Subject: Remote-driven tracked mower

Dear design office,

We look after banks and field edges for an agricultural research centre. They are too steep to walk behind a machine safely, and we lack people. We want a tracked, battery-powered mower that an operator drives from the office over a 5G link, through cameras that show the ground on all four sides. A hand-held radio must also be able to take over. We expect to sell about 200 a year at a middle price.

It must cut at least 650 mm wide, at a height that can be set from 45 mm or less to 70 mm or more. It has to climb and hold on 35-degree slopes, drive at 2.5 km/h, and mow for one hour on a charge. For crossing ridges and ramps the front edge of the cutting head must lift at least 100 mm clear. The head should come off with ordinary hand tools, since the carrier will get other implements later.

To pass our gates and fit our van it may be no more than 1,650 mm long, 950 mm wide and 900 mm high with everything mounted, and weigh no more than 160 kg.

It will hit things. The front end must take a push of 500 N straight back, and so must whatever runs closest to the ground. A stop button on the machine, or a tip-over, must stop the blades within 5 seconds and hold the machine where it stands. It works in wet grass, rain and dust.

We supply the remote-driving kit, about 5 kg with its own supply: a power station of 213 x 140 x 140 mm, a computer in a case of 247 x 167 x 112 mm, a router, a radio, a modem, a video unit and four small cameras. The kit with whatever carries it should stay within 10 kg.

Regards

---

**What the bank asks for**

The slope sizes the drive. At the full 160 kg, 35° gives 160 × 9.81 × sin 35° = 900 N downhill. I add rolling resistance of a tenth of the normal force, 129 N. The other hard limits are 650 mm of cut inside a 950 mm machine, and 500 N against the nose.

**Where the cutters go**

I first try a deck between the tracks. With 120 mm belts, 650 mm of cut and 42 mm a side from blade tip to the deck's outer face, it is 650 + 240 + 84 = 974 mm wide before any running gap. That is too wide, and the belts would also flatten grass that is still uncut. So the deck goes in front. Its cut is 716 mm wide and the belts measure 720 mm over their outer edges, so all but their outermost 2 mm run on mown ground.

A single 650 mm rotor would fit, at about 1,613 mm overall, but it lengthens the deck by 120 mm and moves its weight forward. I take two 370 mm blade circles, 346 mm apart across and 160 mm apart along. They overlap by 24 mm in the direction of travel, yet their axes are 381 mm apart, so the circles clear each other by 11 mm without any timing gear.

Each 550 W motor drives its rotor directly at 3,000 rpm, with 58 m/s at the tips. Three blades swing on each disc, so a stone folds a blade back. A free-turning acetal saucer below keeps the blades out of the soil. A 2 mm steel guard runs round the blade plane, with rubber outside it down to 8 mm above the ground at the lowest cut.

**Tracks for 35°**

The belt has 60 mm links, so a 12-tooth sprocket has a pitch radius of 12 × 60 / 2π = 114.6 mm. Each side needs 1,029 N × 0.1146 m / 2 = 59 N·m. A 1.33 N·m motor through a 50:1 planetary gearbox at 0.9 efficiency gives 60 N·m, with 90 N·m at peak. At 2,900 rpm the sprocket turns at 58 rpm, which is 2.5 km/h. A 2 N·m brake that closes without power holds 100 N·m at the sprocket, where standing still needs 52.

I could hang the sprocket on the gearbox, but its middle plane is 103 mm out from the gearbox flange. Instead the shaft runs in its own housing with two 6205 bearings, which cuts the overhang to 49.5 mm. At peak torque, with 400 N left in the slack strand, the belt pulls with 785 + 800 = 1,585 N. That bends the 25 mm C45 shaft with 79 N·m, or about 51 MPa. A 5 mm doubler stiffens the tub wall under the housing. A cup on the hub keeps grass away from the seal.

An M12 screw pushes the idler forward in slots. Drawn back, the idler lets the horns pass. Run on by 12 mm, it takes up 24 mm of stretch. There is no recoil spring, so a stone caught in the belt loads the screw directly. I left it out for the price and the room, but the shock on screw, fork and sprocket shaft must still be worked out before release, and a spring added if they can't carry it.

Sideways, the mower tips at 35° only if its centre of mass is above 360 / tan 35° = 514 mm. Only the kit and the upper part of its frame are that high. The two battery packs sit low at the rear as a counterweight to the deck.

**A deck that hangs**

Resting the deck on skids would be simplest. Its estimated 190 N·m about the lift pivot would then put 190 / 0.763 = 250 N on the skids and take that weight off the tracks. So the deck hangs on a self-locking 2,000 N actuator with a 134 mm lever. With the deck up the effective lever is still about 130 mm, which gives 260 N·m; I count on 255. Its 35 mm stroke turns the lift through 15°. A slot in the lever lets the deck rise over a bump, and the skids run just clear of the ground until then.

A deck on a pivot tilts as it rises. I mount the motors 3° nose down and raise the rear one by 8 mm, so both rotors cut level at 70 mm. At other heights they differ. At the bottom the left one cuts at 29 mm and the right one at 37. With the skids in their last hole, 68 mm down, and just touching the ground, the figures are about 86 and 80 mm.

Pushed back with 500 N at full drop, a skid bends its 24 mm stem with 500 × 176 = 88 N·m, or about 80 MPa where the holes and the keyway weaken it. The bumper is 18 × 2 mm tube in S355. Even taken as simply supported over 736 mm it sees 92 N·m, or 253 MPa.

**Made for 200 a year**

Injection moulds for covers this large would not pay back at this volume. The covers are vacuum formed in 2.5 mm ASA, with leaning walls and large radii to suit. The chassis is a folded 3 mm steel tub with welded walls and cross tubes, all laser-cut, bent or sawn. Next to a tube frame it also gives the electrics a floor and side walls. The deck shell is drawn from 2 mm DC01, which gives round corners without seams. It needs its own press tool, which I haven't costed. Wheels, hubs, shafts and pivot pins are turned. Motors, gearboxes, belts, actuator and packs are bought.

**Power, stopping and leads**

Two 36 V, 15 Ah packs hold 1,080 Wh. All drives at their peaks draw 2 × 19 + 2 × 35 + 3 = 111 A, and the packs give 140. Two stop buttons and a tip-over switch lie in series with the coils of the contactor and the brakes. One button sits on the left of the kit's shelf, where the power station hides it from someone on the right. For that side the second stands on a 3 mm plate behind the frame's right rear post, 480 mm up. Without power, relays lay a resistor across each cutter motor. A rotor stores ½ × 0.02 × 314² = 990 J, and each motor's resistor is bought for 1.5 kJ.

Controls sit in a sealed box on a plate with rubber mounts. The deck's leads cross near the lift pivot and end in one plug. The kit's lead plugs into a raised boss on the cowl, which sheds rain.

**Carrying the kit**

The packs reach 274 mm under a crown of about 325, so the kit can't go under the cover. A frame of 20 × 20 aluminium profile carries a shelf at 540 mm. The power station stands on it, the computer case hangs ahead of it, and booms hold a camera on each side of the machine. The cover's seam lies at the rear posts, so the battery cover draws out rearward with the frame in place.

**Assembly and service**

The welded chassis comes first, then electrics, lift, drives and tracks. The deck is built aside and pinned on. The front covers, the camera frame and the packs follow, and the battery cover goes on last. To take the deck off, remove four hood screws, lift the hood, pull the plug and draw two pins. The arms' flared mouths find the cross bolts again on a deck that stands on the ground.

**Check against the brief**

- Length 1,493 mm, width 830 mm over the side guards' screw heads, height 799 mm: met.
- Mass: my allowance is 125 kg, but a first addition of all pieces gives about 143. Both are under 160; to be weighed.
- Cut 716 mm wide: met. Height 37 to 80 mm on the worse rotor: met, with a step of up to 8 mm between the two at the ends of the range.
- Slope: holding torque met, 100 N·m against 52. Climbing straight up isn't shown at the full 160 kg: 60 N·m against 59 rests on an assumed rolling resistance and gearbox efficiency. Both must be measured, and stronger motors fitted if they fall short; turning on the slope draws on the peak and is to be tested. Grip needs a friction of 0.70, and rubber on wet grass usually gives less: unless a pull test proves otherwise, the belts need spikes or deeper lugs. Tipping fore and aft is to be tested.
- Speed 2.5 km/h: met.
- One hour: not shown. 1,080 Wh at an assumed average of 1,000 W gives 1.08 h, but the cutters' rated 2 × 550 W alone would empty the packs in 0.98 h, even before motor losses. The average is to be tested in wet grass; above 1,080 W, larger packs are needed.
- Front lift: at least 125 mm under the skids at their lowest setting: met. The deck's rear edge rises to only about 73 mm.
- 500 N on bumper and skid: met in the tube and the stem; the deck's sheet round their screws is to be tested.
- Blade stop: about 3 s estimated; to be tested. Holding without power: met by the brakes, as far as the tracks grip.
- Head off with hand tools: met.
- Kit and frame: an estimated 5.1 kg of kit, 4.7 of frame with both stop buttons and 0.1 of leads give 9.9 kg, right at the limit and too close to call on estimates; to be weighed, and the shelf and feet lightened if it is over.
- Views and radio takeover: provided for; to be tested.
- Rain and dust: the mower's own electrics are sealed or covered; to be tested. The kit's power station, router, radio, modem and video unit sit in the open, and the model has no cover for them yet. The buyer must say whether they are weatherproof; if not, a cover has to fit within the same 10 kg.
- Price: not costed.

The bumper has no contact switch, so the operator must see an obstacle or notice that the machine has stalled. That is too late for a person in its way, and so would a switch on the bumper be: a foot goes in below it, and the blades run on for about 3 s. Stopping for a person is therefore missed: before release, the machine must stop its tracks and blades by itself before the deck reaches anyone. Still to be worked out are a sensor that tells a person from tall grass, how far ahead it must see, and how it trips the stop. The model has nothing yet that senses a person ahead of the deck.

design.py (build123d, millimetres) builds the pieces and their assembly, and ends with product, the parts list, where each made piece names the folder of its shop programs. Its other words: bodies: what moves as one, the first standing still; joins: how the copies of a body hold; joints: a tree, each at 0 in the pose drawn; loops: pins that close a linkage; couples: gears, screws, belts and cables; rolls: how it runs on the floor; cables: drawn only; order: each copy with the way it comes from, and how far; show: about six seconds of the product at work; along: threaded on before the wire is fixed; yearly: how many are made in a year; spec: the ratings, loads, sizes and flows of such a product; drives: what moves each axis; tools: tool points with their payload. Part 1 of 5:

FILE: design.py
"""Tracked battery mower with a front cutting deck and a camera frame for driving over a 5G link.

x points forward, y to the left, z up; the origin lies on the ground under the sprocket axis.
Pieces of the lift and the deck are drawn level, at the lowest cut, and swung up by LIFT_POSE.
"""

import functools
import math
from collections import defaultdict

from build123d import *


# ---- Screws
CLEAR = {3: 3.4, 4: 4.5, 5: 5.5, 6: 6.6, 8: 9, 10: 11, 12: 13.5}
WASHER, THICK_WASHER = 1.6, 4
PITCH = {3: 0.5, 4: 0.7, 5: 0.8, 6: 1, 8: 1.25, 10: 1.5, 12: 1.75, 16: 2}

# ---- Track: rubber belt 120 x 60 x 27
GAUGE = 600
TRACK_W = 120
LINKS, TEETH = 27, 12
SPROCKET_Z, SPROCKET_R = 160, 114.6  # axis height, pitch radius
IDLER_X, IDLER_Z, IDLER_D = 494, 103, 156
ROLLER_XS, ROLLER_D = (104, 214, 324), 64  # the first stands close to the sprocket, behind the carrier's centre of mass even with the deck off
BELT_IN, BELT_OUT, TREAD = 5, 11, 20  # running face, carcass and tread, from the cords
TREAD_GAP, TREAD_SPLIT = 16, 12
HORN_L, HORN_H, HORN_IN, HORN_OUT = 28, 18, 7, 18
HORN_PHASE = 34  # first horn, along the belt from the top of the sprocket
POCKET_L, POCKET_TIP, POCKET_DEEP = 40, 24, 14  # tooth pockets between the steel cores
ROLLER_Z = TREAD + BELT_IN + ROLLER_D / 2
TRACK_Y = GAUGE / 2

# ---- Sprocket
SPROCKET_T, TOOTH_ROOT, TOOTH_TIP, TOOTH_BASE, TOOTH_TOP = 10, 108, 122, 36, 18
DISH_T, DISH_BEND, DISH_FLAT, DISH_KNEE, DISH_FLARE, DISH_DEEP = 2, 3, 86, (90, 17), 25, 47
DISH_PCD, HUB_PCD, BOLT_TURN = 146, 58, 7.5
WINDOW_PCD, WINDOW_D = 128, 44  # lighten the plate between the dishes
HUB_D, HUB_PILOT, HUB_CUP_D, HUB_CUP = 76, 40, 62, 9
SHAFT_D, SHAFT_COLLAR, JOURNAL_D, SHAFT_END_D = 25, 31, 25.01, 24.98  # k6 under the bearings, a sliding fit at the ends
KEY_W, KEY_H, KEY_L, KEY_SEAT = 8, 7, 25, 4  # DIN 6885 A

# ---- Tub
TUB_T, TUB_HALF, TUB_FLOOR, TUB_TOP, TUB_REAR, TUB_FRONT = 3, 200, 90, 228, -205, 425
BULKHEAD_X = 345
TUB_IN, FLOOR_TOP = TUB_HALF - TUB_T, TUB_FLOOR + TUB_T
CROSS_XS, CROSS_W, CROSS_H, CROSS_T = (159, 269), 40, 30, 3
DOUBLER_T, DOUBLER_XS, DOUBLER_ZS = 5, (-80, 125), (97, 224)
PAD_W, PAD_T, PAD_Z0, PAD_Z1 = 50, 8, 54, 122
PAD_HOLES = ((0, 75), (-13, 108), (13, 108))
BRIDGE_X, BRIDGE, BRIDGE_T = 103, 30, 3
BRIDGE_TOP = TUB_TOP - 4
REAR_BAR_D, REAR_BAR_X, REAR_BAR_Y, REAR_BAR_Z, REAR_BAR_BEND = 18, -275, 172, 102, 40

# ---- Drive, measured outward from the middle plane
DRIVE_PCD, DRIVE_FLANGE, DRIVE_PILOT = 98, 116, 70
HOUSING_0, HOUSING_1, HOUSING_D, HOUSING_NOSE, HOUSING_FLANGE = 194, 268, 68, 58, 10
BEARING_US, SEAL_U = (202, 243), 261
BEARING_W, SLEEVE_D, SLEEVE_L, SEAL_D, HUB_END, HUB_WASHER = 15, 30, 12.5, 47, 309, 5
SHAFT_0, SHAFT_1 = 158, 308
GEARBOX_0, GEARBOX_D, RATIO = 125, 88, 50
KEY_US = (176, 290)
MOTOR_0, MOTOR_D, MOTOR_PCD, MOTOR_PILOT, MOTOR_SHAFT = 61, 88, 103, 50, 14
BRAKE_D, BRAKE_L, BRAKE_PCD, BRAKE_BORE = 76, 32, 66, 10

# ---- Track frame and wheels
FRAME_T, FRAME_HALF, FRAME_TOP, FRAME_LOW, FRAME_REAR, FRAME_WEB_END = 4, 49, 134, 42, 126, 296
FRAME_TAIL, FRAME_NOTCH, NOTCH_REAR_R, NOTCH_FRONT_R = 88, 98, 20, 12
FRAME_KNEE, TONGUE_ROOT = 390, 450  # the walls keep their full depth past the notch, and then rise to the tongues
FORK_PLAY, AXLE_PLAY = 0.5, 0.3  # a side in the channel, for its bends and its coat
TONGUE, TENSION_BACK, TENSION_ON = 20, 32, 12  # drawn back, the idler lets the horns pass; run on, it takes up 24 mm of belt
FORK_T, FORK_H, FORK_BACK, FORK_BEND = 4, 40, 88, 6
FORK_HALF = FRAME_HALF - FORK_PLAY
WHEELS = {  # diameter, half width, place of a bearing's outer face, diameters of the waist under the horns and of the recess
    "Roller": (ROLLER_D, 38, 38, 26, 0),
    "Idler": (IDLER_D, 43, 31, 50, 136),
}
AXLE_HALVES = {"Roller": FRAME_HALF - AXLE_PLAY, "Idler": FORK_HALF - FORK_T}
WHEEL_SEAT, WHEEL_BEARING_W, GROOVE_HALF, WHEEL_BORE, RELIEF_D, RELIEF_L = 34.98, 11, 20, 21, 26, 2  # N7 for a 6202, whose outer ring turns
AXLE_D, AXLE_COLLAR = 15, 19
SPACER_D, SPACER_BORE, SPACER_PLAY = 20, 16, 0.2
TENSION_X, TENSION_T, TENSION_L = 359, 12, 70

# ---- Cowl
WALL = 2.5  # of the formed covers
COWL_REAR, COWL_NOSE, COWL_FRONT, COWL_HALF, COWL_RIM = -249, 490, 468, 225, 112
COWL_CORNER, COWL_SHOULDER, COWL_DRAFT = 88, 52, 3
COWL_ROOF = ((-265, 314), (-120, 324), (103, 330), (290, 323), (400, 303), (505, 258))  # x, crown
COWL_FALL, WELL_Z, WELL_D = 26, 315, 26  # fall from crown to shoulder; sunk seats of the top screws
FLARE, FLARE_R, FLARE_LINE = 3, 10, ((-160, 70), (-160, 286, 125), (20, 286, 100), (125, 258, 30), (125, 70))  # the raised arch round each sprocket
ARCH_LOW, ARCH_TOP = 100, 222
BATTERY_ARCH = ((-96, ARCH_LOW), (-66, 226), (58, 226), (104, 207), (186, 194), (196, ARCH_TOP))  # behind the tracks
COWL_ARCH = ((242, ARCH_TOP), (246, 174), (326, 174), (329, 198), (363, 198), (368, ARCH_LOW))  # leaves a tongue for the screws
ARCH_R, TOOLING_HOLES = 8, ((-30, 240), (150, 226))  # the holes hold it on the router, behind the tracks
COWL_SEAM_X, SEAM_STRIP_W, SEAM_STRIP_T = 207, 24, 2  # behind the rear posts, where the battery cover parts from the cowl
COWL_TAB_XS, COWL_TAB_Z, COWL_TAB_LOW = (262, 310), 185, 165  # behind the frame's feet, where a driver reaches through the track's loop
COWL_SCREW_Y, COWL_REAR_SCREW = 120, (90, 140)
HARNESS_AT, HARNESS_BOSS_D, HARNESS_Z, HARNESS_HOLE = (250, -70), 36, 331, 20  # the frame's lead plugs into a boss that sheds the rain
ISOLATOR_AT, ISOLATOR_WINDOW, ISOLATOR_SPAN, ISOLATOR_HOLE = (-150, 196), 40, 48, 26  # on the left side
CHARGE_Z, CHARGE_WINDOW = 188, 50  # the charging socket, in the middle of the rear wall

# ---- Lift
LIFT_X, LIFT_Z, LIFT_POSE, LIFT_RANGE = 385, 135, 4.1, 15
LIFT_TUBE_D, LIFT_TUBE_BORE, LIFT_PIN, LIFT_BUSH_D, LIFT_BUSH_L = 28, 17, 16, 18, 17
PIVOT_FLANGE, PIVOT_T, PIVOT_PCD = 58, 5, 44
ARM_Y, ARM_T, ARM_EYE, ARM_HALF, ARM_Z, ARM_TIP = 66, 8, 26, 21, 142, 848
MOUTH_L, MOUTH_HALF = 28, 18
HITCH_PIN_X, HITCH_BOLT_X, HITCH_PIN, HITCH_HOLE = 690, 810, 12, 12.5
CHEEK_T, CHEEK_GAP, CHEEK_X0, CHEEK_X1, RIB_KNEE, RIB_END = 5, 9.6, 652, 880, (900, 146), (1162, 126)
LEVER_L, LEVER_T, LEVER_GAP, LEVER_FLOAT, LEVER_EYE = 134, 4, 21, 25, 13
ACTUATOR_REAR, ACTUATOR_RET, ACTUATOR_STROKE = (195.3, 262), 155, 35  # its two end switches are the ends of the lift's range
ACTUATOR_PIN, ACTUATOR_EYE, ACTUATOR_HOLE = 10, 10.1, 10.5

# ---- Lift cover and hood
COVER_REAR, SEAM_X, SEAM = 460, 652, 2
HOOD_NOSE, HOOD_HALF, HOOD_CORNER, HOOD_SHOULDER, HOOD_DRAFT = 1176, 235, 90, 20, 4
HOOD_ROOF = ((380, 314, 30), (460, 308, 30), (652, 283, 28), (840, 242, 23), (1002, 198, 17), (1139, 160, 9), (1205, 141, 6))  # x, crown, fall to the shoulder
HOOD_RIDGE, HOOD_RIDGE_Y = 4, (100, 140)
WING_HALF, WING_REAR, WING_FULL, WING_FRONT, WING_EDGE = 335, 722, 866, 1120, 10
WING_ROOF = ((680, 216, 158), (850, 192, 155), (1000, 168, 153), (1140, 148, 145))  # x, height in the middle and at the edge
HOOD_SCREW_XS, HOOD_SCREW_Z = (925, 1015), 129
COVER_SCREW_XS, COVER_SCREW_Z = (584, 620), 200
TAB_T, TAB_W, TAB_FOOT, TAB_TIP = 3, 24, 28, 9  # brackets behind the covers' screws
WELD_NUT_HOLE = {5: 7, 8: 10.5}  # DIN 929

# ---- Deck; its width is that of the 716 mm cut with the skirt
DECK_REAR, DECK_FRONT, DECK_HALF, DECK_LOW, DECK_TOP, DECK_T = 617, 1200, 400, 50, 112, 2
DECK_CORNERS, DECK_SHOULDER = (110, 90), 22  # rear, front
SKIRT_T, SKIRT_LOW, SKIRT_TOP, SKIRT_SCREW_Z, SKIRT_REAR = 4, 8, 72, 62, 760
SKIRT_SIDE_XS, SKIRT_END_YS = (790, 884, 1046, 1096), (-255, -85, 85, 255)
FLAP_SIDE_X = 742  # the flap runs round both rear corners and meets the skirt
BAND_T, BAND_LOW, BAND_JOINT = 2, 24, 837  # steel all round inside the rubber, to 5 mm below the lowest blade tip
GUARD_X, GUARD_L, GUARD_H, GUARD_T = 884, 38, 32, 10
BUMPER_D, BUMPER_REAR, BUMPER_Y, BUMPER_BEND, BUMPER_XS = 18, 1046, 368, 60, (1062, 1100)
BUMPER_CORE_D, BUMPER_CORE_L = 13, 68

# ---- Cutters
CUTTERS = {"right": (832, -173), "left": (992, 173)}
BLADE_CIRCLE, BLADE_PIVOT_R, BLADES, BLADE_W, BLADE_T, BLADE_BEVEL = 370, 122, 3, 36, 3, 25
DISC_D, DISC_T, DISC_Z, DISC_PCD, DISC_PILOT = 280, 3, 39, 52, 34
CUTTER_HUB_D, CUTTER_HUB_TOP, CUTTER_SHAFT, CUTTER_SHAFT_END = 68, 76, 17, 45
SAUCER_D, SAUCER_LOW, SAUCER_TOP, SAUCER_BEARING_Z = 190, 6, 34, 18
SEAT_TIGHT = 0.04  # the seat in the acetal saucer is so much under size, a side
CUTTER_MOTOR_D, CUTTER_MOTOR_LOW, CUTTER_MOTOR_TOP, CUTTER_PCD, LUG_Z, LUG_T = 124, 80, 150, 148, 120, 8
CUTTER_TILT, CUTTER_RISES = 3, {"right": 8, "left": 0}  # nose down, and the rear one raised: both cut level and alike at the middle height
RING_D, RING_LOBE_D, RING_T, RING_STOCK = 146, 22, 11, 15
CUTTER_DRIVERS, DECK_SOCKET_AT, DECK_SOCKET_SPAN = {"right": (1025, -140), "left": (790, 160)}, (735, 0), 70
BLADE_BRAKE_AT = (1000, 0)
CUP_D, CUP_FLOOR, DOG_Z, DOG_L, SPIGOT_D = 52, 64, 58, 36, 20

# ---- Skids: the deck hangs on the actuator, and they run just clear of the ground until a bump lifts it
SKID_X, SKID_Y, GUIDE_L, GUIDE_IN, GUIDE_OUT, GUIDE_H = 1148, 308, 46, 39, 20, 52
STEM_D, STEM_STEP, STEM_HOLES, STEM_SET, PLUNGER_Z = 24, 17, 5, 3, 138
SKID_W, SKID_T, SKID_BEND, SKID_LOW, SKID_RAMP, SKID_XS = 36, 5, 16, 4, 35, (-80, -58, -28, 38)  # tail, heel, toe and tip from the stem
KEYWAY_W, KEYWAY_DEEP, GUIDE_SCREW_Z, GUIDE_SCREW_L = 6, 3.5, 152, 12
KNOB_D, KNOB_H, KNOB_THREAD = 30, 6, 16
GUSSET_T, GUSSET_IN = 6, 250

# ---- Packs and electrics
PACK_L, PACK_W, PACK_H, PACK_X, PACK_GAP, PAD, TRAY_T = 128, 150, 176, -132, 0.4, 3, 2
STRAP_W, STRAP_X, STRAP_SCREW_Y, TRAY_HALF, TRAY_LIP, PACK_SOCKET_X = 50, -108, 171, 184, 26, -166
FOAM, FOAM_SQUEEZE = 6, 2
PLATE_X0, PLATE_X1, PLATE_HALF, PLATE_T, BUFFER_H = 68, 338, 186, 6, 15
BUFFERS = ((82, 84), (324, 172))
BULKHEAD_CABLE = (110, 190)
PLATE_TOP = FLOOR_TOP + BUFFER_H + PLATE_T
DRIVER_L, DRIVER_W, DRIVER_H, DRIVER_SPAN, TRACK_DRIVER_AT = 140, 80, 36, 154, (172, 138)
BOARD_L, BOARD_W, BOARD_X, BOARD_EDGE, BOARD_LIFT = 120, 90, 158, 4.5, 8
SOCKET_X = 54  # the board's sockets stand along its front (1) and rear (-1) edge, each at its y
SOCKETS = {"receiver": (1, -31.5), "tilt": (1, -22), "supply": (1, -12.5), "actuator": (1, 0.5), "deck": (1, 16.5), "contactor": (1, 29),
           "right driver": (-1, -29), "right brake": (-1, -17), "computer": (-1, -6), "stop": (-1, 5), "left brake": (-1, 17), "left driver": (-1, 29)}
BOX_L, BOX_W, BOX_H, BOX_T = 160, 120, 38, 3  # the controller's sealed box, low enough for the board to come out under the bridge
GASKET_T, GASKET_SQUEEZE, GASKET_OVER, LID_T, LID_SCREW_AT, LAMP_AT = 3, 1, 3, 3, (26, 68), (-10, -36)
LEAD_Z, LEAD_PITCH = 21, 18  # each socket of the board has a pigtail to a sealed M8 socket in the box's wall
LEAD_PINS = dict.fromkeys(SOCKETS, 4) | dict.fromkeys(("actuator", "deck", "right driver", "left driver"), 8)
LEAD_D = dict.fromkeys(SOCKETS, 4) | dict.fromkeys(("supply", "tilt", "stop", "actuator"), 5)
CONNECTORS = {  # IEC 61076-2, by the plug's thread: panel thread, its pitch, flange and its thickness, tail, face, insert, thread's depth, nut and its thickness
    8: (10, 0.75, 13, 2, 7, 8, 5.4, 7, 12, 2.5),
    12: (16, 1.5, 20, 3, 9, 10, 8.4, 9, 19, 3),
}
SOCKET_SEAL, SOCKET_SQUEEZE = 1, 0.2  # between a socket's flange and the panel
LEAD_HOLE, FRAME_SOCKET_HOLE = (CONNECTORS[size][0] + 0.2 for size in (8, 12))
UNITS = {"Contactor": (304, 122, 58), "Distribution block": (304, 46, 58), "Converter": (304, -48, 92), "Tilt switch": (300, -136, 46)}  # x, y, screw spacing
RECEIVER_Y, RECEIVER_SPAN, AERIAL_H = -162, 46, 74  # on the bridge: its aerial stands above the tub and the packs, under the plastic cover

# ---- Camera frame: 20 x 20 profile with a 6 mm slot
BAR, SLOT, LIP, SLOT_W, SLOT_DEEP = 20, 6.2, 1.8, 11, 6.1
POST_XS, POST_Y, POST_LOW, SHELF_Z = (213, 347), 216, 308, 540
FOOT_T, FOOT_BOLTS, FOOT_SCREW_ZS = 5, ((215, 203), (345, 179)), (318, 336)
FOOT_X0, FOOT_X1, FOOT_LOW, FOOT_TAB_TOP, FOOT_FLARE = 162, 372, ((182, 192), (358, 163)), 346, 14
BOSS_D = 20
RAIL_X0, CROSS_RAIL_XS, SHELF_T, SHELF_X1 = 6, (16, 258), 3, 286
BOOM_X0, BOOM_X1, SIDE_BOOM_END, SIDE_BOOM_YS = -222, 654, 330, (50, 160)
BRACKET_W, BRACKET_T, BRACKET_DROP, BRACKET_LEG, CAMERA_TILT = 60, 3, 18, 36, 20
CAMERA_D, CAMERA_L = 42, 34
STATION_X0, STATION_L, STATION_Y0, STATION_W, STATION_H = 22, 213, -200, 140, 140
STATION_SCREW_XS, STATION_SCREW_YS, STAND_SCREW_XS, SHELF_SCREW_Y = (93, 200), (-170, -76), (75, 205), 120
RADIO_XS, RADIO_L, RADIO_W, RADIO_H, ANTENNA_H = (96, 183), 85, 44, 94, 22
MODEM_X, MODEM_L, MODEM_W, MODEM_H, MODEM_Y = 268, 60, 14, 76, -105
VIDEO_L, VIDEO_W, VIDEO_H = 106, 72, 86
CASE_X0, CASE_L, CASE_Y, CASE_W, CASE_Z, CASE_H, CASE_LID = 297, 236, -100, 156, 448, 78, 34
HANGER_T, HANGER_W, HANGER_END, HANGER_SCREW_DY, CASE_PORT_Z, COMPUTER_FEET = 3, 130, 490, 45, 490, (110, 80)
STOP_AT = (130, 150)
SIDE_STOP_AT, SIDE_STOP_SCREW = (165, 480), 18  # x and z of the second button, behind the right rear post; its plate's screws above and below that height


def polar(r, angle):
    return r * math.cos(math.radians(angle)), r * math.sin(math.radians(angle))


def circle_of(pcd, count, start=0):
    return [polar(pcd / 2, start + 360 * k / count) for k in range(count)]


def flat(corners, plane=Plane.XY):
    """A sketch through corners (x, y); a third number rounds that corner."""
    with BuildSketch() as sketch:
        Polygon(*[c[:2] for c in corners], align=None)
        for x, y, r in (c for c in corners if len(c) > 2):
            fillet(sketch.vertices().sort_by_distance((x, y, 0))[0], r)
    face = sketch.sketch.face()
    return plane * (face if face.normal_at().Z > 0 else -face)


def panel(x0, x1, y0, y1, r, plane=Plane.XY):
    return flat([(x0, y0, r), (x1, y0, r), (x1, y1, r), (x0, y1, r)], plane)


def chamfered(corners):
    """The corners (r, z) of a turned outline; a third number breaks that corner."""
    points = []
    for before, corner, after in zip(corners[-1:] + corners, corners, corners[1:] + corners[:1]):
        if len(corner) == 2:
            points.append(corner)
            continue
        for other in (before, after):
            t = corner[2] / math.dist(corner[:2], other[:2])
            points.append(tuple(round(corner[i] + (other[i] - corner[i]) * t, 3) for i in (0, 1)))
    return points


def half_section(corners):
    return flat(chamfered(corners), Plane.XZ)


def strip(line, t, r, plane=Plane.XY):
    """The section of a bent sheet: line is its outer or inner face, the metal lies to its left, r is the inner radius."""
    ways = [Vector(b[0] - a[0], b[1] - a[1]).normalized() for a, b in zip(line, line[1:])]
    near, far = [], []
    for p, a, b in zip(line, ways[:1] + ways, ways + ways[-1:]):
        shift = Vector(-a.Y - b.Y, a.X + b.X) * (t / (1 + a.dot(b)))
        turn = a.cross(b).Z
        near.append((*p, r + t * (turn > 0)) if abs(turn) > 1e-6 else p)
        far.append((p[0] + shift.X, p[1] + shift.Y, r + t * (turn < 0))[:len(near[-1])])
    return flat(near + far[::-1], plane)


def rods(points, d, z0, z1, plane=Plane.XY):
    """Round bars of diameter d from z0 to z1, square to the plane: bosses, or holes when subtracted."""
    return [Solid.make_cylinder(d / 2, z1 - z0, Plane(plane.from_local_coords((*p, z0)), z_dir=plane.z_dir)) for p in points]


def ring(bore, d, z0, z1):
    return rods([(0, 0)], d, z0, z1)[0] - rods([(0, 0)], bore, z0, z1)[0]


def tap_drill(d):
    return round(d - PITCH[d] + 0.01, 1)


def tapped(points, d, depth, plane, up=False):
    """Blind threads that go in from the plane, each with its pilot hole three pitches deeper, and the drill's point."""
    r, deep = tap_drill(d) / 2, depth + 3 * PITCH[d]
    outline = [(0, 0), (d / 2, 0), (d / 2, depth), (r, depth), (r, deep), (0, deep + r * math.tan(math.radians(31)))]
    hole = Solid.revolve(flat([(x, z if up else -z) for x, z in outline], Plane.XZ), 360, Axis.Z)
    return [plane.location * Pos(*p) * hole for p in points]


def block(x0, x1, y0, y1, z0, z1, r=0, along=None):
    """A box between these faces, with all edges rounded, or those along one axis."""
    box = Solid.make_box(x1 - x0, y1 - y0, z1 - z0, Plane((x0, y0, z0)))
    return box.fillet(r, box.edges().filter_by(along) if along else box.edges()) if r else box


CUT = Mode.SUBTRACT
LOW = (Align.CENTER, Align.CENTER, Align.MIN)
SIDE = Plane.XZ  # sketch x is x, sketch y is z, the normal points to the right (-y)


# ======================================================================== Covers and deck shell

def drafted(plan, low, top, draft):
    with BuildPart() as walls:
        extrude(plan, amount=top - low, dir=(0, 0, 1), taper=draft)
    return walls.part.solid()


def roof_edges(body, low):
    """The rim of a body's roof: the edges that don't come down to its base."""
    return [e for e in body.edges() if e.bounding_box().min.Z > low + 1]


def under_roof(rows):
    """All that lies under a roof lofted through rows of (x, [(y, z), ...])."""
    sections = []
    for x, points in rows:
        top = [Vector(x, y, z) for y, z in points]
        corners = [top[-1], Vector(x, top[-1].Y, 0), Vector(x, top[0].Y, 0), top[0]]
        sections.append(Wire([Edge.make_spline(top, parameters=[p.Y for p in top]), *(Edge.make_line(a, b) for a, b in zip(corners, corners[1:]))]))
    return Solid.make_loft(sections)


COWL_SCREWS = [(BRIDGE_X, -COWL_SCREW_Y), (BRIDGE_X, COWL_SCREW_Y)]
COWL_REAR_SCREWS = [(-COWL_REAR_SCREW[0], 0), (COWL_REAR_SCREW[0], 0)]


def cowl_flare(side, inset, low):
    """The raised arch on one side wall, down to the height low."""
    wall = cowl_side(side, inset - FLARE)
    outline = flat([(x, -side * (z - COWL_TAB_Z), *r) for x, z, *r in FLARE_LINE], wall)
    with BuildPart() as flare:
        extrude(Face(outline.outer_wire().offset_2d(-inset)) if inset else outline, amount=50, dir=-wall.z_dir)
        fillet(flare.faces().sort_by(Axis(wall.origin, wall.z_dir))[-1].edges(), FLARE_R - inset)
        split(bisect_by=Plane.XY.offset(low))
    return flare.part


@functools.cache
def cowl_body(inset):
    """Battery cover and cowl as one solid, inset from the outer face, and running on 20 below the rim."""
    low = COWL_RIM - 20 - inset
    grow = (COWL_RIM - low) * math.tan(math.radians(COWL_DRAFT)) - inset
    plan = panel(COWL_REAR - grow, COWL_NOSE + grow, -COWL_HALF - grow, COWL_HALF + grow, COWL_CORNER + grow, Plane.XY.offset(low))
    ys = (-240, -120, 0, 120, 240)
    rows = [(x, [(y, crown - inset * 1.02 - COWL_FALL * (y / 215) ** 2) for y in ys]) for x, crown in COWL_ROOF]
    with BuildPart() as body:
        add(drafted(plan, low, 350, COWL_DRAFT))
        add(under_roof(rows), mode=Mode.INTERSECT)
        fillet(roof_edges(body.part, low), COWL_SHOULDER - inset)
        corner = inset * math.tan(math.radians(22.5))
        for at in COWL_SCREWS:
            r = WELL_D / 2 + corner
            revolve(Pos(*at, WELL_Z - inset) * flat([(0, 0), (r, 0, 4 + inset), (r + 25, 25), (0, 25)], Plane.XZ), Axis((*at, 0), (0, 0, 1)), mode=CUT)
        r = HARNESS_BOSS_D / 2 - corner
        revolve(Pos(*HARNESS_AT, HARNESS_Z - inset) * flat([(0, 0), (r, 0, 8 - inset), (r + 25, -25), (0, -25)], Plane.XZ), Axis((*HARNESS_AT, 0), (0, 0, 1)))
        add([cowl_flare(side, inset, low) for side in (-1, 1)])
    return body.part


def cowl_rear_face(inset=0):
    """The cowl's leaning rear wall; sketch x is -y, and sketch y runs up the wall from the screws."""
    lean = math.radians(COWL_DRAFT)
    x = COWL_REAR + (COWL_REAR_SCREW[1] - COWL_RIM) * math.tan(lean)
    return Plane((x, 0, COWL_REAR_SCREW[1]), x_dir=(0, -1, 0), z_dir=(-math.cos(lean), 0, math.sin(lean))).offset(-inset)


def leaning_side(side, half, base, draft, z, inset):
    """A drafted side wall, half out at the height base, with its origin at the height z of its screws; sketch x runs along x."""
    lean = math.radians(draft)
    y = half - (z - base) * math.tan(lean)
    return Plane((0, side * y, z), x_dir=(1, 0, 0), z_dir=(0, side * math.cos(lean), math.sin(lean))).offset(-inset)


def cowl_side(side, inset=0):
    return leaning_side(side, COWL_HALF, COWL_RIM, COWL_DRAFT, COWL_TAB_Z, inset)


def cowl_arch(way):
    """Clears the drives and the foot bosses; way is -1 for its share behind the seam, 1 for that ahead, each run on past the seam."""
    x = COWL_SEAM_X - way * 14
    past = ((x, ARCH_TOP), (x, ARCH_LOW))
    corners = BATTERY_ARCH + past if way < 0 else past[::-1] + COWL_ARCH
    return flat([corners[0], *((*p, ARCH_R) for p in corners[1:-1]), corners[-1]], SIDE)


def make_battery_cover():
    """Lifts off its two posts and draws out to the rear, with the camera frame in place: packs, fuse and drives lie under it."""
    with BuildPart() as cover:
        add(cowl_body(0))
        add(cowl_body(WALL), mode=CUT)
        add(block(COWL_REAR - 10, COWL_SEAM_X - SEAM / 2, -300, 300, COWL_RIM, 400), mode=Mode.INTERSECT)
        extrude(cowl_arch(-1), amount=COWL_HALF + 10, both=True, mode=CUT)
        add(rods(COWL_SCREWS, CLEAR[6], 300, 340), mode=CUT)
        add(rods(COWL_REAR_SCREWS, CLEAR[6], -10, 5, cowl_rear_face()) + rods([(0, CHARGE_Z)], CHARGE_WINDOW, COWL_REAR, TUB_REAR, Plane.YZ), mode=CUT)
        add(rods([ISOLATOR_AT], ISOLATOR_WINDOW, -COWL_HALF - 5, -TUB_HALF, SIDE) + rods(TOOLING_HOLES, CLEAR[5], -COWL_HALF, COWL_HALF, SIDE), mode=CUT)
    return cover.part


def make_cowl():
    with BuildPart() as cowl:
        add(cowl_body(0))
        add(cowl_body(WALL), mode=CUT)
        add(block(COWL_SEAM_X + SEAM / 2, COWL_FRONT, -300, 300, COWL_RIM, 400), mode=Mode.INTERSECT)
        extrude(cowl_arch(1), amount=COWL_HALF + 10, both=True, mode=CUT)
        add(rods([HARNESS_AT], FRAME_SOCKET_HOLE, 300, 340), mode=CUT)
        for side in (-1, 1):
            add(rods([(x, 0) for x in COWL_TAB_XS], CLEAR[6], -8, 4, cowl_side(side)), mode=CUT)
    return cowl.part


def make_seam_strip():
    """Stuck half under the cowl's rear edge; it leads rain from the seam down both sides."""
    with BuildPart() as seal:
        add(cowl_body(WALL))
        add(block(COWL_SEAM_X - SEAM_STRIP_W / 2, COWL_SEAM_X + SEAM_STRIP_W / 2, -300, 300, ARCH_TOP + 2, 400), mode=Mode.INTERSECT)
        add(cowl_body(WALL + SEAM_STRIP_T), mode=CUT)
    return seal.part


@functools.cache
def hood_body(inset, wings=True):
    """Lift cover and hood as one solid, inset from the outer face, and running on 20 below the deck's top."""
    low = DECK_TOP - 20 - inset
    grow = (DECK_TOP - low) * math.tan(math.radians(HOOD_DRAFT)) - inset
    sink = inset * 1.04  # a roof's wall, measured upright
    rear, nose, half, r = HOOD_ROOF[0][0] + 5 - grow, HOOD_NOSE + grow, HOOD_HALF + grow, HOOD_CORNER + grow
    ys = (-250, -195, -HOOD_RIDGE_Y[1], -HOOD_RIDGE_Y[0], -50, 0, 50, *HOOD_RIDGE_Y, 195, 250)
    rows = [(x, [(y, crown - sink - fall * (y / 215) ** 2 - HOOD_RIDGE * fall / 30 * (abs(y) > HOOD_RIDGE_Y[0])) for y in ys]) for x, crown, fall in HOOD_ROOF]
    plan = flat([(rear, -half, 50 + grow), (nose, -half, r), (nose, half, r), (rear, half, 50 + grow)], Plane.XY.offset(low))
    with BuildPart() as body:
        add(drafted(plan, low, 330, HOOD_DRAFT))
        add(under_roof(rows), mode=Mode.INTERSECT)
        fillet(roof_edges(body.part, low), HOOD_SHOULDER - inset)
    if not wings:
        return body.part
    root = HOOD_HALF - 45
    right = [(WING_REAR, -root, 40), (WING_FULL, -WING_HALF, 90), (WING_FRONT, -WING_HALF, 34)]
    plan = flat(right + [(x, -y, r) for x, y, r in right[::-1]], Plane.XY.offset(low))
    plan = Face(plan.outer_wire().offset_2d(grow))
    rows = [(x, [(y, middle - sink - (middle - edge) * (y / WING_HALF) ** 2) for y in (-350, -175, 0, 175, 350)]) for x, middle, edge in WING_ROOF]
    with BuildPart() as wing:
        add(drafted(plan, low, 230, HOOD_DRAFT))
        add(under_roof(rows), mode=Mode.INTERSECT)
        fillet(roof_edges(wing.part, low), WING_EDGE - inset)
        add(body.part)
    return wing.part


def hood_side(side, half, z, inset=0):
    return leaning_side(side, half, DECK_TOP, HOOD_DRAFT, z, inset)


def make_lift_cover():
    with BuildPart() as cover:
        add(hood_body(0, False))
        add(block(COVER_REAR, SEAM_X - SEAM / 2, -300, 300, DECK_TOP + 1, 400), mode=Mode.INTERSECT)
        add(hood_body(WALL, False), mode=CUT)
        for side in (-1, 1):
            add(rods([(x, 0) for x in COVER_SCREW_XS], CLEAR[6], -8, 4, hood_side(side, HOOD_HALF, COVER_SCREW_Z)), mode=CUT)
    return cover.part


def make_hood():
    with BuildPart() as hood:
        add(hood_body(0))
        add(block(SEAM_X + SEAM / 2, DECK_FRONT, -400, 400, DECK_TOP + 1, 400), mode=Mode.INTERSECT)
        add(hood_body(WALL), mode=CUT)
        for side in (-1, 1):
            add(rods([(x, 0) for x in HOOD_SCREW_XS], CLEAR[6], -8, 4, hood_side(side, WING_HALF, HOOD_SCREW_Z)), mode=CUT)
    return hood.part


def deck_body(inset, low):
    x0, x1, half = DECK_REAR + inset, DECK_FRONT - inset, DECK_HALF - inset
    rear, front = (r - inset for r in DECK_CORNERS)
    with BuildPart() as body:
        extrude(flat([(x0, -half, rear), (x1, -half, front), (x1, half, front), (x0, half, rear)], Plane.XY.offset(low)), amount=DECK_TOP - inset - low)
        fillet(body.edges().group_by(Axis.Z)[-1], DECK_SHOULDER - inset)
    return body.part


CUTTER_LUGS = circle_of(CUTTER_PCD, 4, 45)
GUIDE_SCREWS = ((-14, -24), (14, -24))  # from the stem, with y outward
DECK_HOLES = [  # diameter, place
    *((CUTTER_MOTOR_D + 2, at) for at in CUTTERS.values()),
    *((CLEAR[8], (x + dx, y + dy)) for x, y in CUTTERS.values() for dx, dy in CUTTER_LUGS),
    *((CLEAR[5], (x + k * DRIVER_SPAN / 2, y)) for x, y in (*CUTTER_DRIVERS.values(), BLADE_BRAKE_AT) for k in (-1, 1)),
    *((CLEAR[5], (DECK_SOCKET_AT[0], k * DECK_SOCKET_SPAN / 2)) for k in (-1, 1)),
    *((CLEAR[6], (x, side * BUMPER_Y)) for x in BUMPER_XS for side in (-1, 1)),
    *((STEM_D + 2, (SKID_X, side * SKID_Y)) for side in (-1, 1)),
    *((CLEAR[8], (SKID_X + dx, side * (SKID_Y + dy))) for dx, dy in GUIDE_SCREWS for side in (-1, 1)),
]
RIM_XS = (FLAP_SIDE_X, *SKIRT_SIDE_XS)


def rim_holes():
    """For the screws that clamp the rubber between the deck's rim and the guards."""
    sides = rods([(x, SKIRT_SCREW_Z) for x in RIM_XS], CLEAR[6], -DECK_HALF - 1, DECK_HALF + 1, SIDE)
    return sides + rods([(y, SKIRT_SCREW_Z) for y in SKIRT_END_YS], CLEAR[6], DECK_REAR - 1, DECK_FRONT + 1, Plane.YZ)


def make_deck_shell():
    with BuildPart() as deck:
        add(deck_body(0, DECK_LOW))
        add(deck_body(DECK_T, DECK_LOW - 5), mode=CUT)
        add([hole for d, at in DECK_HOLES for hole in rods([at], d, DECK_TOP - 5, DECK_TOP + 1)], mode=CUT)
        add(rim_holes(), mode=CUT)
    return deck.part


# ======================================================================== Tracks

BELT_WHEELS = (((0, SPROCKET_Z), SPROCKET_R), ((IDLER_X, IDLER_Z), IDLER_D / 2 + BELT_IN), ((ROLLER_XS[0], ROLLER_Z), ROLLER_D / 2 + BELT_IN))
# The outward direction of the straight run that leaves each wheel, going forward over the top
BELT_RUNS = [math.degrees(math.atan2(b[1] - a[1], b[0] - a[0]) + math.acos((r - q) / math.dist(a, b))) for (a, r), (b, q) in zip(BELT_WHEELS, BELT_WHEELS[1:] + BELT_WHEELS[:1])]


def on_wheel(k, angle, out=0):
    (x, z), r = BELT_WHEELS[k % 3]
    return Vector(x, z) + Vector(polar(r + out, angle))


def belt_loop(out):
    """The face inside the line that lies so far outside the cords."""
    edges = []
    for k, angle in enumerate(BELT_RUNS):
        wrap = (angle - BELT_RUNS[(k + 1) % 3]) % 360
        edges += [Edge.make_line(on_wheel(k, angle, out), on_wheel(k + 1, angle, out)), Edge.make_three_point_arc(*(on_wheel(k + 1, angle - wrap * t, out) for t in (0, 0.5, 1)))]
    face = Face(Wire(edges))
    return face if face.normal_at().Z > 0 else -face


def belt_stations(shift):
    """One place a link on the cords, with y pointing outward; shift 0 is a core, 0.5 a tooth pocket."""
    places, legs = [], []
    for k, angle in enumerate(BELT_RUNS):
        legs += [(k, angle, (on_wheel(k + 1, angle) - on_wheel(k, angle)).length, False), (k + 1, angle, math.radians((angle - BELT_RUNS[(k + 1) % 3]) % 360) * BELT_WHEELS[(k + 1) % 3][1], True)]
    total = sum(leg[2] for leg in legs)
    for link in range(LINKS):
        s = (HORN_PHASE + (link + shift) * total / LINKS) % total
        for k, angle, length, curved in legs:
            if s <= length:
                break
            s -= length
        if curved:
            angle -= math.degrees(s / BELT_WHEELS[k % 3][1])
        places.append(Location(on_wheel(k, angle) + Vector(polar(0 if curved else s, angle - 90)), angle - 90))
    return places


SPROCKET_TURN = BELT_RUNS[0] - math.degrees(HORN_PHASE / SPROCKET_R) + 180 / TEETH - 90  # of its first tooth, from +x up


def make_track():
    """Rubber track with steel cords and cores; it lies in the XY plane, its width along z."""
    inner, tip = -BELT_IN, -BELT_IN - HORN_H
    gap = flat([(-TREAD_GAP / 2 + 3, BELT_OUT - 1), (TREAD_GAP / 2 - 3, BELT_OUT - 1), (TREAD_GAP / 2 + 1, TREAD + 2), (-TREAD_GAP / 2 - 1, TREAD + 2)])
    horn = flat([(-HORN_L / 2, inner + 2), (-6, tip, 6), (6, tip, 6), (HORN_L / 2, inner + 2)])
    pocket = flat([(-POCKET_L / 2 - 2, inner - 4), (POCKET_L / 2 + 2, inner - 4), (POCKET_TIP / 2, inner + POCKET_DEEP), (-POCKET_TIP / 2, inner + POCKET_DEEP)])
    with BuildSketch() as tread:
        add(belt_loop(TREAD))
        add([place * gap for place in belt_stations(0.5)] + [belt_loop(inner)], mode=CUT)
    with BuildSketch() as carcass:
        add(belt_loop(BELT_OUT))
        add([place * pocket for place in belt_stations(0.5)] + [belt_loop(inner)], mode=CUT)
    with BuildPart() as track:
        extrude(carcass.sketch, amount=TREAD_SPLIT / 2, both=True)
        for way in (-1, 1):
            extrude(Pos(0, 0, way * TREAD_SPLIT / 2) * tread.sketch, amount=(TRACK_W - TREAD_SPLIT) / 2, dir=(0, 0, way))
            extrude([Pos(0, 0, way * HORN_IN) * place * horn for place in belt_stations(0)], amount=HORN_OUT - HORN_IN, dir=(0, 0, way))
    return track.part


SPROCKET_HOLES = circle_of(DISH_PCD, 6, BOLT_TURN) + circle_of(HUB_PCD, 4, -BOLT_TURN)
DISH_FLIP = 60 + 2 * BOLT_TURN  # a dish that is turned over meets both bolt circles again at this angle


def make_sprocket():
    tooth = [(TOOTH_ROOT - 2, -TOOTH_BASE / 2), (TOOTH_TIP, -TOOTH_TOP / 2), (TOOTH_TIP, TOOTH_TOP / 2), (TOOTH_ROOT - 2, TOOTH_BASE / 2)]
    corners = [Vector(p).rotate(Axis.Z, 360 * k / TEETH) for k in range(TEETH) for p in tooth]
    with BuildPart() as sprocket:
        extrude(flat([(p.X, p.Y, 5) for p in corners], Plane.XY.offset(-SPROCKET_T / 2)), amount=SPROCKET_T)
        Hole(HUB_PILOT / 2 + 0.15)
        with Locations(*SPROCKET_HOLES):
            Hole(CLEAR[8] / 2)
        with PolarLocations(WINDOW_PCD / 2, 6, BOLT_TURN + 30):
            Hole(WINDOW_D / 2)
    return sprocket.part


DISH_LINE = [(HUB_PILOT / 2 + 0.25, 0), (DISH_FLAT, 0), DISH_KNEE, (SPROCKET_R - BELT_IN, DISH_FLARE), (SPROCKET_R - BELT_IN, DISH_DEEP)]


def make_sprocket_dish():
    """Its rim carries the belt beside the horns; two lie back to back on each sprocket."""
    with BuildPart() as dish:
        revolve(strip(DISH_LINE, DISH_T, DISH_BEND, Plane.XZ), Axis.Z)
        with Locations(*SPROCKET_HOLES):
            Hole(CLEAR[8] / 2)
    return dish.part


SLEEVE_U = BEARING_US[1] + BEARING_W
HUB_FACE, HUB_SEAT = TRACK_Y - SPROCKET_T / 2 - DISH_T, SLEEVE_U + SLEEVE_L
HUB_OUTSIDE = [(HUB_D / 2, HUB_SEAT - HUB_CUP - 1, 1), (HUB_D / 2, HUB_FACE, 0.5), (HUB_PILOT / 2, HUB_FACE), (HUB_PILOT / 2, HUB_END, 1)]
HUB_INSIDE = [(HUB_CUP_D / 2, HUB_OUTSIDE[0][1], 1), (HUB_CUP_D / 2, HUB_SEAT), (SHAFT_D / 2, HUB_SEAT, 0.5), (SHAFT_D / 2, HUB_END, 0.5)]
HUB_KEYWAY, HUB_THREAD = SHAFT_D / 2 + 3.3, 14


def make_sprocket_hub():
    """Keyed hub, clamped through the seal's sleeve and the outer bearing against the shaft's collar; its cup keeps grass from the seal."""
    with BuildPart() as hub:
        revolve(half_section(HUB_OUTSIDE + HUB_INSIDE[::-1]), Axis.Z)
        add(block(0, HUB_KEYWAY, -KEY_W / 2, KEY_W / 2, HUB_SEAT, HUB_END), mode=CUT)
        add(tapped(circle_of(HUB_PCD, 4, 45), 8, HUB_THREAD, Plane.XY.offset(HUB_FACE)), mode=CUT)
    return hub.part


COLLAR_US = (BEARING_US[0] + BEARING_W, BEARING_US[1])
SHAFT_OUTSIDE = [(JOURNAL_D / 2, SHAFT_0, 1), (JOURNAL_D / 2, COLLAR_US[0]), (SHAFT_COLLAR / 2, COLLAR_US[0], 0.5), (SHAFT_COLLAR / 2, COLLAR_US[1], 0.5), (JOURNAL_D / 2, COLLAR_US[1]), (JOURNAL_D / 2, SHAFT_1, 1)]
SHAFT_ENDS, SHAFT_THREAD = ((SHAFT_0, BEARING_US[0]), (SLEEVE_U, SHAFT_1)), 24


def make_sprocket_shaft():
    with BuildPart() as shaft:
        revolve(half_section([(0, SHAFT_0), *SHAFT_OUTSIDE, (0, SHAFT_1)]), Axis.Z)
        add([ring(SHAFT_END_D, SHAFT_COLLAR, *end) for end in SHAFT_ENDS], mode=CUT)
        with BuildSketch(Plane.YZ.offset(SHAFT_D / 2 - KEY_SEAT)):
            with Locations(*[(0, u) for u in KEY_US]):
                SlotOverall(KEY_L, KEY_W, rotation=90)
        extrude(amount=KEY_H, mode=CUT)
        add(tapped([(0, 0)], 12, SHAFT_THREAD, Plane.XY.offset(SHAFT_1)), mode=CUT)
    return shaft.part


DRIVE_SEAT = TUB_HALF + DOUBLER_T
HOUSING_FACE = DRIVE_SEAT + HOUSING_FLANGE
HOUSING_OUTSIDE = [(DRIVE_PILOT / 2, HOUSING_0, 1), (DRIVE_PILOT / 2, DRIVE_SEAT), (DRIVE_FLANGE / 2, DRIVE_SEAT, 1), (DRIVE_FLANGE / 2, HOUSING_FACE, 1), (HOUSING_D / 2, HOUSING_FACE, 2), (HOUSING_D / 2, SEAL_U - 2, 1), (HOUSING_NOSE / 2, SEAL_U - 2), (HOUSING_NOSE / 2, HOUSING_1, 1)]
HOUSING_INSIDE = [(26, HOUSING_0, 1), (26, SLEEVE_U), (22, SLEEVE_U), (22, SEAL_U), (SEAL_D / 2, SEAL_U), (SEAL_D / 2, HOUSING_1, 0.7)]  # 6205 seats, seal 30 x 47 x 7
HOUSING_GROOVE = (55, BEARING_US[0] - 2.15, 2.15)  # DIN 472
DRIVE_BOLTS = circle_of(DRIVE_PCD, 4, 45)


def make_bearing_housing():
    with BuildPart() as housing:
        revolve(half_section(HOUSING_OUTSIDE + HOUSING_INSIDE[::-1]), Axis.Z)
        add(rods([(0, 0)], HOUSING_GROOVE[0], HOUSING_GROOVE[1], sum(HOUSING_GROOVE[1:])), mode=CUT)
        add(rods(DRIVE_BOLTS, CLEAR[8], DRIVE_SEAT, HOUSING_FACE), mode=CUT)
    return housing.part


def both_halves(upper):
    return upper + [(c[0], -c[1], *c[2:]) for c in upper[::-1]]


def bearing_shoulder(name):
    return WHEELS[name][2] - WHEEL_BEARING_W


def wheel_outline(name):
    """A groove for the horns, and at each end a seat for a 6202, whose shoulder meets the outer ring only."""
    d, half, face, waist, recess = WHEELS[name]
    shoulder = bearing_shoulder(name)
    seat = [(WHEEL_BORE / 2, shoulder - RELIEF_L), (RELIEF_D / 2, shoulder - RELIEF_L), (RELIEF_D / 2, shoulder), (WHEEL_SEAT / 2, shoulder), (WHEEL_SEAT / 2, face, 0.5)]
    dish = [(recess / 2 - 5, face), (recess / 2, half)] if recess else []
    return both_halves(seat + dish + [(d / 2, half, 2), (d / 2, GROOVE_HALF), (waist / 2, GROOVE_HALF)])


def wheel(name):
    with BuildPart() as part:
        revolve(half_section(wheel_outline(name)), Axis.Z)
    return part.part


def make_roller():
    return wheel("Roller")


def make_idler():
    return wheel("Idler")


AXLE_THREAD = 18


def axle_outline(name):
    half, shoulder = AXLE_HALVES[name], bearing_shoulder(name)
    return both_halves([(0, half), (AXLE_D / 2, half, 0.7), (AXLE_D / 2, shoulder), (AXLE_COLLAR / 2, shoulder, 0.3)])


def axle(name):
    with BuildPart() as part:
        revolve(half_section(axle_outline(name)), Axis.Z)
        for way in (1, -1):
            add(tapped([(0, 0)], 8, AXLE_THREAD, Plane((0, 0, way * AXLE_HALVES[name]), z_dir=(0, 0, way))), mode=CUT)
    return part.part


def make_roller_axle():
    return axle("Roller")


def make_idler_axle():
    return axle("Idler")


ROLLER_SPACER_L, IDLER_SPACER_L = (round(AXLE_HALVES[name] - WHEELS[name][2] - SPACER_PLAY, 1) for name in ("Roller", "Idler"))


def spacer(length):
    """Between a bearing's inner ring and the frame: it takes the belt's side thrust."""
    with BuildPart() as part:
        add(ring(SPACER_BORE, SPACER_D, 0, length))
    return part.part


def make_roller_spacer():
    return spacer(ROLLER_SPACER_L)


def make_idler_spacer():
    return spacer(IDLER_SPACER_L)


def make_track_frame():
    """A channel, open below, about the belt's middle plane; its tongues carry the idler in slots.
    Through the notch behind them an open-ended spanner reaches the tension screw and its nut from the side, and swings 40 degrees under the belt."""
    wide, end, low, high = FRAME_HALF + FRAME_T, IDLER_X + TENSION_ON + TONGUE, IDLER_Z - TONGUE, IDLER_Z + TONGUE
    tail = [(FRAME_REAR, FRAME_TOP + 1), (FRAME_REAR, 110, 10), (FRAME_TAIL, 72, 10), (FRAME_TAIL, FRAME_LOW, 10)]
    tongue = [(FRAME_KNEE, FRAME_LOW, 20), (TONGUE_ROOT, low, 20), (end, low, 15), (end, high, 15), (TENSION_X, high)]
    notch = [(TENSION_X, FRAME_NOTCH, NOTCH_FRONT_R), (FRAME_WEB_END, FRAME_NOTCH, NOTCH_REAR_R), (FRAME_WEB_END, FRAME_TOP + 1)]
    with BuildPart() as frame:
        extrude(strip([(wide, FRAME_LOW), (wide, FRAME_TOP), (-wide, FRAME_TOP), (-wide, FRAME_LOW)], FRAME_T, FRAME_T, Plane.YZ.offset(FRAME_TAIL)), amount=end - FRAME_TAIL)
        extrude(flat(tail + tongue + notch, SIDE.offset(-wide - 1)), amount=2 * wide + 2, mode=Mode.INTERSECT)
        add(rods([(x, ROLLER_Z) for x in ROLLER_XS] + [(x + dx, z) for x in CROSS_XS for dx, z in PAD_HOLES], CLEAR[8], -wide, wide, SIDE), mode=CUT)
        with BuildSketch(SIDE.offset(-wide)):
            with Locations((IDLER_X + (TENSION_ON - TENSION_BACK) / 2, IDLER_Z)):
                SlotCenterToCenter(TENSION_ON + TENSION_BACK, CLEAR[8])
        extrude(amount=2 * wide, mode=CUT)
    return frame.part


def make_tension_plate():
    """Welded between the tongues, it sets their width for the fork."""
    with BuildPart() as plate:
        Box(2 * FRAME_HALF, 2 * TONGUE, TENSION_T, align=LOW)
        Hole(12 / 2)
    return plate.part


def make_idler_fork():
    tip = FORK_H / 2
    with BuildPart() as fork:
        extrude(strip([(tip, FORK_HALF), (-FORK_BACK, FORK_HALF), (-FORK_BACK, -FORK_HALF), (tip, -FORK_HALF)], FORK_T, FORK_BEND, Plane.XY.offset(-FORK_H / 2)), amount=FORK_H)
        add(rods([(0, 0)], CLEAR[8], -FORK_HALF, FORK_HALF, SIDE), mode=CUT)
    return fork.part


# ======================================================================== Chassis

PIVOT_SCREWS = circle_of(PIVOT_PCD, 3)
WALL_UNIT_SCREWS = [(ISOLATOR_AT[0] + k * ISOLATOR_SPAN / 2, ISOLATOR_AT[1]) for k in (-1, 1)]
CHARGE_SCREWS = [(k * ISOLATOR_SPAN / 2, CHARGE_Z) for k in (-1, 1)]
RECEIVER_SCREWS = [(BRIDGE_X, RECEIVER_Y + k * RECEIVER_SPAN / 2) for k in (-1, 1)]
BUFFER_SPOTS = [(x, side * y) for x, y in BUFFERS for side in (-1, 1)]
STRAP_SCREWS = [(STRAP_X, side * STRAP_SCREW_Y) for side in (-1, 1)]
RECEIVER_Z = BRIDGE_TOP + 3.3  # on two weld nuts
BOSS_SPIGOT = 14


def make_tub():
    walls = [(DRIVE_PILOT + 0.3, [(0, SPROCKET_Z)]), (CLEAR[8], [(x, SPROCKET_Z + z) for x, z in DRIVE_BOLTS]), (LIFT_PIN + 0.3, [(LIFT_X, LIFT_Z)]),
             (CLEAR[6], [(LIFT_X + x, LIFT_Z + z) for x, z in PIVOT_SCREWS]), (BOSS_SPIGOT + 0.3, FOOT_BOLTS), (CLEAR[5], WALL_UNIT_SCREWS)]
    outline = [(TUB_REAR, TUB_FLOOR - 1), (TUB_FRONT, TUB_FLOOR - 1), (TUB_FRONT, TUB_TOP - 58, 15), (TUB_FRONT - 58, TUB_TOP, 15), (TUB_REAR, TUB_TOP)]
    with BuildPart() as tub:
        extrude(strip([(-TUB_HALF, TUB_TOP), (-TUB_HALF, TUB_FLOOR), (TUB_HALF, TUB_FLOOR), (TUB_HALF, TUB_TOP)], TUB_T, TUB_T, Plane.YZ.offset(TUB_REAR)), amount=TUB_FRONT - TUB_REAR)
        extrude(flat(outline, SIDE.offset(-TUB_HALF - 1)), amount=2 * TUB_HALF + 2, mode=Mode.INTERSECT)
        add([hole for d, spots in walls for hole in rods(spots, d, -TUB_HALF, TUB_HALF, SIDE)], mode=CUT)
        add(rods([ISOLATOR_AT], ISOLATOR_HOLE, -TUB_HALF, -TUB_IN, SIDE), mode=CUT)
        add(rods(BUFFER_SPOTS, CLEAR[6], TUB_FLOOR, FLOOR_TOP) + rods(STRAP_SCREWS, WELD_NUT_HOLE[8], TUB_FLOOR, FLOOR_TOP), mode=CUT)
        add(rods([(x, y) for x in (-40, 232) for y in (-160, 160)], 10, TUB_FLOOR, FLOOR_TOP), mode=CUT)  # drains
    return tub.part

def make_wall_doubler():
    """Welded on the tub's wall under the bearing housing: it carries the belt's pull on the overhung sprocket to the floor and the bridge."""
    with BuildPart() as plate:
        extrude(panel(*DOUBLER_XS, *DOUBLER_ZS, 20), amount=DOUBLER_T)
        with Locations((0, SPROCKET_Z)):
            Hole((DRIVE_PILOT + 0.3) / 2)
            with Locations(*DRIVE_BOLTS):
                Hole(CLEAR[8] / 2)
    return plate.part


def end_wall_outline(notch=()):
    c = TUB_T + 1
    return [(-TUB_IN, TUB_TOP), (-TUB_IN, FLOOR_TOP + c), (c - TUB_IN, FLOOR_TOP), (TUB_IN - c, FLOOR_TOP), (TUB_IN, FLOOR_TOP + c), (TUB_IN, TUB_TOP), *notch]


def make_rear_wall():
    with BuildPart() as wall:
        extrude(flat(end_wall_outline()), amount=TUB_T)
        with Locations(*CHARGE_SCREWS):
            Hole(CLEAR[5] / 2)
    return wall.part


def make_bulkhead():
    with BuildPart() as wall:
        extrude(flat(end_wall_outline([(26, TUB_TOP, 5), (26, 175, 8), (-26, 175, 8), (-26, TUB_TOP, 5)])), amount=TUB_T)  # the notch clears the lift lever
        with Locations(BULKHEAD_CABLE):
            Hole(HARNESS_HOLE / 2)
    return wall.part


def box_tube(w, h, t, length):
    with BuildPart() as tube:
        with BuildSketch(SIDE.offset(-length / 2)):
            RectangleRounded(w, h, 1.5 * t)
            RectangleRounded(w - 2 * t, h - 2 * t, 0.5 * t, mode=CUT)
        extrude(amount=length)
    return tube.part


PAD_U = TRACK_Y - FRAME_HALF - FRAME_T - PAD_T


def make_cross_tube():
    return box_tube(CROSS_W, CROSS_H, CROSS_T, 2 * PAD_U)


def make_bridge():
    with BuildPart() as bridge:
        add(box_tube(BRIDGE, BRIDGE, BRIDGE_T, 2 * TUB_IN))
        add(rods([(0, y) for _, y in RECEIVER_SCREWS], WELD_NUT_HOLE[5], 0, BRIDGE), mode=CUT)
    return bridge.part


def make_track_pad():
    with BuildPart() as pad:
        extrude(panel(-PAD_W / 2, PAD_W / 2, PAD_Z0, PAD_Z1, 5), amount=PAD_T)
        with Locations(*PAD_HOLES):
            Hole(8 / 2)
    return pad.part


def make_actuator_lug():
    (x, z), front = ACTUATOR_REAR, BRIDGE_X + BRIDGE / 2
    with BuildPart() as lug:
        extrude(flat([(front - 24, BRIDGE_TOP), (front, BRIDGE_TOP), (front, BRIDGE_TOP - 24), (front + 12, BRIDGE_TOP - 24, 5), (x + 12, z - LEVER_EYE, 10), (x + 12, z + LEVER_EYE, 10), (x - 14, z + LEVER_EYE, 20), (front - 24, BRIDGE_TOP + 10, 5)]), amount=LEVER_T)
        with Locations(ACTUATOR_REAR):
            Hole(ACTUATOR_HOLE / 2)
    return lug.part


POST_D, POST_L, POST_THREAD = 16, WELL_Z - WALL - BRIDGE_TOP, 12


def make_cowl_post():
    with BuildPart() as post:
        Cylinder(POST_D / 2, POST_L, align=LOW)
        add(tapped([(0, 0)], 5, POST_THREAD, Plane.XY.offset(POST_L)), mode=CUT)
    return post.part


def make_cowl_bracket():
    face = cowl_rear_face(WALL)
    top, knee = face.from_local_coords((0, TAB_TIP)), face.from_local_coords((0, -20))
    with BuildPart() as bracket:
        extrude(strip([(top.X, top.Z), (knee.X, knee.Z), (TUB_REAR, knee.Z)], TAB_T, TAB_T, SIDE.offset(-COWL_REAR_SCREW[0] - TAB_W / 2)), amount=2 * COWL_REAR_SCREW[0] + TAB_W)
        add(rods(COWL_REAR_SCREWS, WELD_NUT_HOLE[5], -TAB_T - 1, 1, face), mode=CUT)
    return bracket.part


def lean_to(face, z):
    """Where a leaning wall passes the height z, as (y, z)."""
    p = face.from_local_coords((0, (z - face.origin.Z) / face.y_dir.Z))
    return p.Y, p.Z


def tab(face, foot_y, low):
    """An angle that carries a weld nut behind a cover's left wall; its foot lies at the height low, and reaches in to foot_y."""
    with BuildPart() as part:
        extrude(strip([(foot_y, low), lean_to(face, low), lean_to(face, face.origin.Z + TAB_TIP)], TAB_T, TAB_T, Plane.YZ.offset(-TAB_W / 2)), amount=TAB_W)
        add(rods([(0, 0)], WELD_NUT_HOLE[5], -TAB_T - 1, 1, face), mode=CUT)
    return part.part


def make_cowl_tab():
    return tab(cowl_side(1, WALL), TUB_HALF, COWL_TAB_LOW)


BOSS_OUTSIDE = [(BOSS_SPIGOT / 2, TUB_IN, 0.5), (BOSS_SPIGOT / 2, TUB_HALF), (BOSS_D / 2, TUB_HALF), (BOSS_D / 2, POST_Y + BAR / 2, 0.5)]


def make_foot_boss():
    with BuildPart() as boss:
        revolve(half_section([(8 / 2, TUB_IN), *BOSS_OUTSIDE, (8 / 2, POST_Y + BAR / 2)]), Axis.Z)
    return boss.part


TUBE_WALL = 2


def u_tube(d, x_open, x_shut, half, bend):
    """A tube bent to a U in the XY plane."""
    with BuildPart() as tube:
        with BuildLine() as path:
            FilletPolyline((x_open, -half), (x_shut, -half), (x_shut, half), (x_open, half), radius=bend)
        with BuildSketch(Plane.YZ.offset(x_open)):
            with Locations((-half, 0)):
                Circle(d / 2)
                Circle(d / 2 - TUBE_WALL, mode=CUT)
        sweep(path=path.line)
    return tube.part


def make_rear_bar():
    return u_tube(REAR_BAR_D, TUB_REAR, REAR_BAR_X, REAR_BAR_Y, REAR_BAR_BEND)


TRAY_TOP = FLOOR_TOP + TRAY_T
PACK_Y, PACK_Z, PACK_HALF = (PACK_W + PACK_GAP) / 2, TRAY_TOP + PAD, PACK_W + PACK_GAP / 2
STRAP_Z = PACK_Z + PACK_H + FOAM - FOAM_SQUEEZE


def make_pack_tray():
    x0, x1 = PACK_X - PACK_L / 2 - TRAY_T - 0.3, PACK_X + PACK_L / 2 + TRAY_T + 0.3
    with BuildPart() as tray:
        extrude(strip([(x0, FLOOR_TOP + TRAY_LIP), (x0, FLOOR_TOP), (x1, FLOOR_TOP), (x1, FLOOR_TOP + TRAY_LIP)], TRAY_T, TRAY_T, SIDE.offset(-TRAY_HALF)), amount=2 * TRAY_HALF)
        add(rods(STRAP_SCREWS, CLEAR[8], FLOOR_TOP, TRAY_TOP), mode=CUT)
    return tray.part


def make_pack_strap():
    half = PACK_HALF + 0.3
    line = [(-TRAY_HALF, TRAY_TOP), (-half, TRAY_TOP), (-half, STRAP_Z), (half, STRAP_Z), (half, TRAY_TOP), (TRAY_HALF, TRAY_TOP)]
    with BuildPart() as strap:
        extrude(strip(line, TRAY_T, TRAY_T, Plane.YZ.offset(STRAP_X - STRAP_W / 2)), amount=STRAP_W)
        add(rods(STRAP_SCREWS, CLEAR[8], TRAY_TOP, TRAY_TOP + TRAY_T), mode=CUT)
    return strap.part


def cushion(t):
    with BuildPart() as pad:
        extrude(panel(-STRAP_W / 2, STRAP_W / 2, 8 - PACK_HALF, PACK_HALF - 8, 5), amount=t)
    return pad.part


def make_pack_pad():
    return cushion(PAD)


def make_strap_pad():
    return cushion(FOAM)
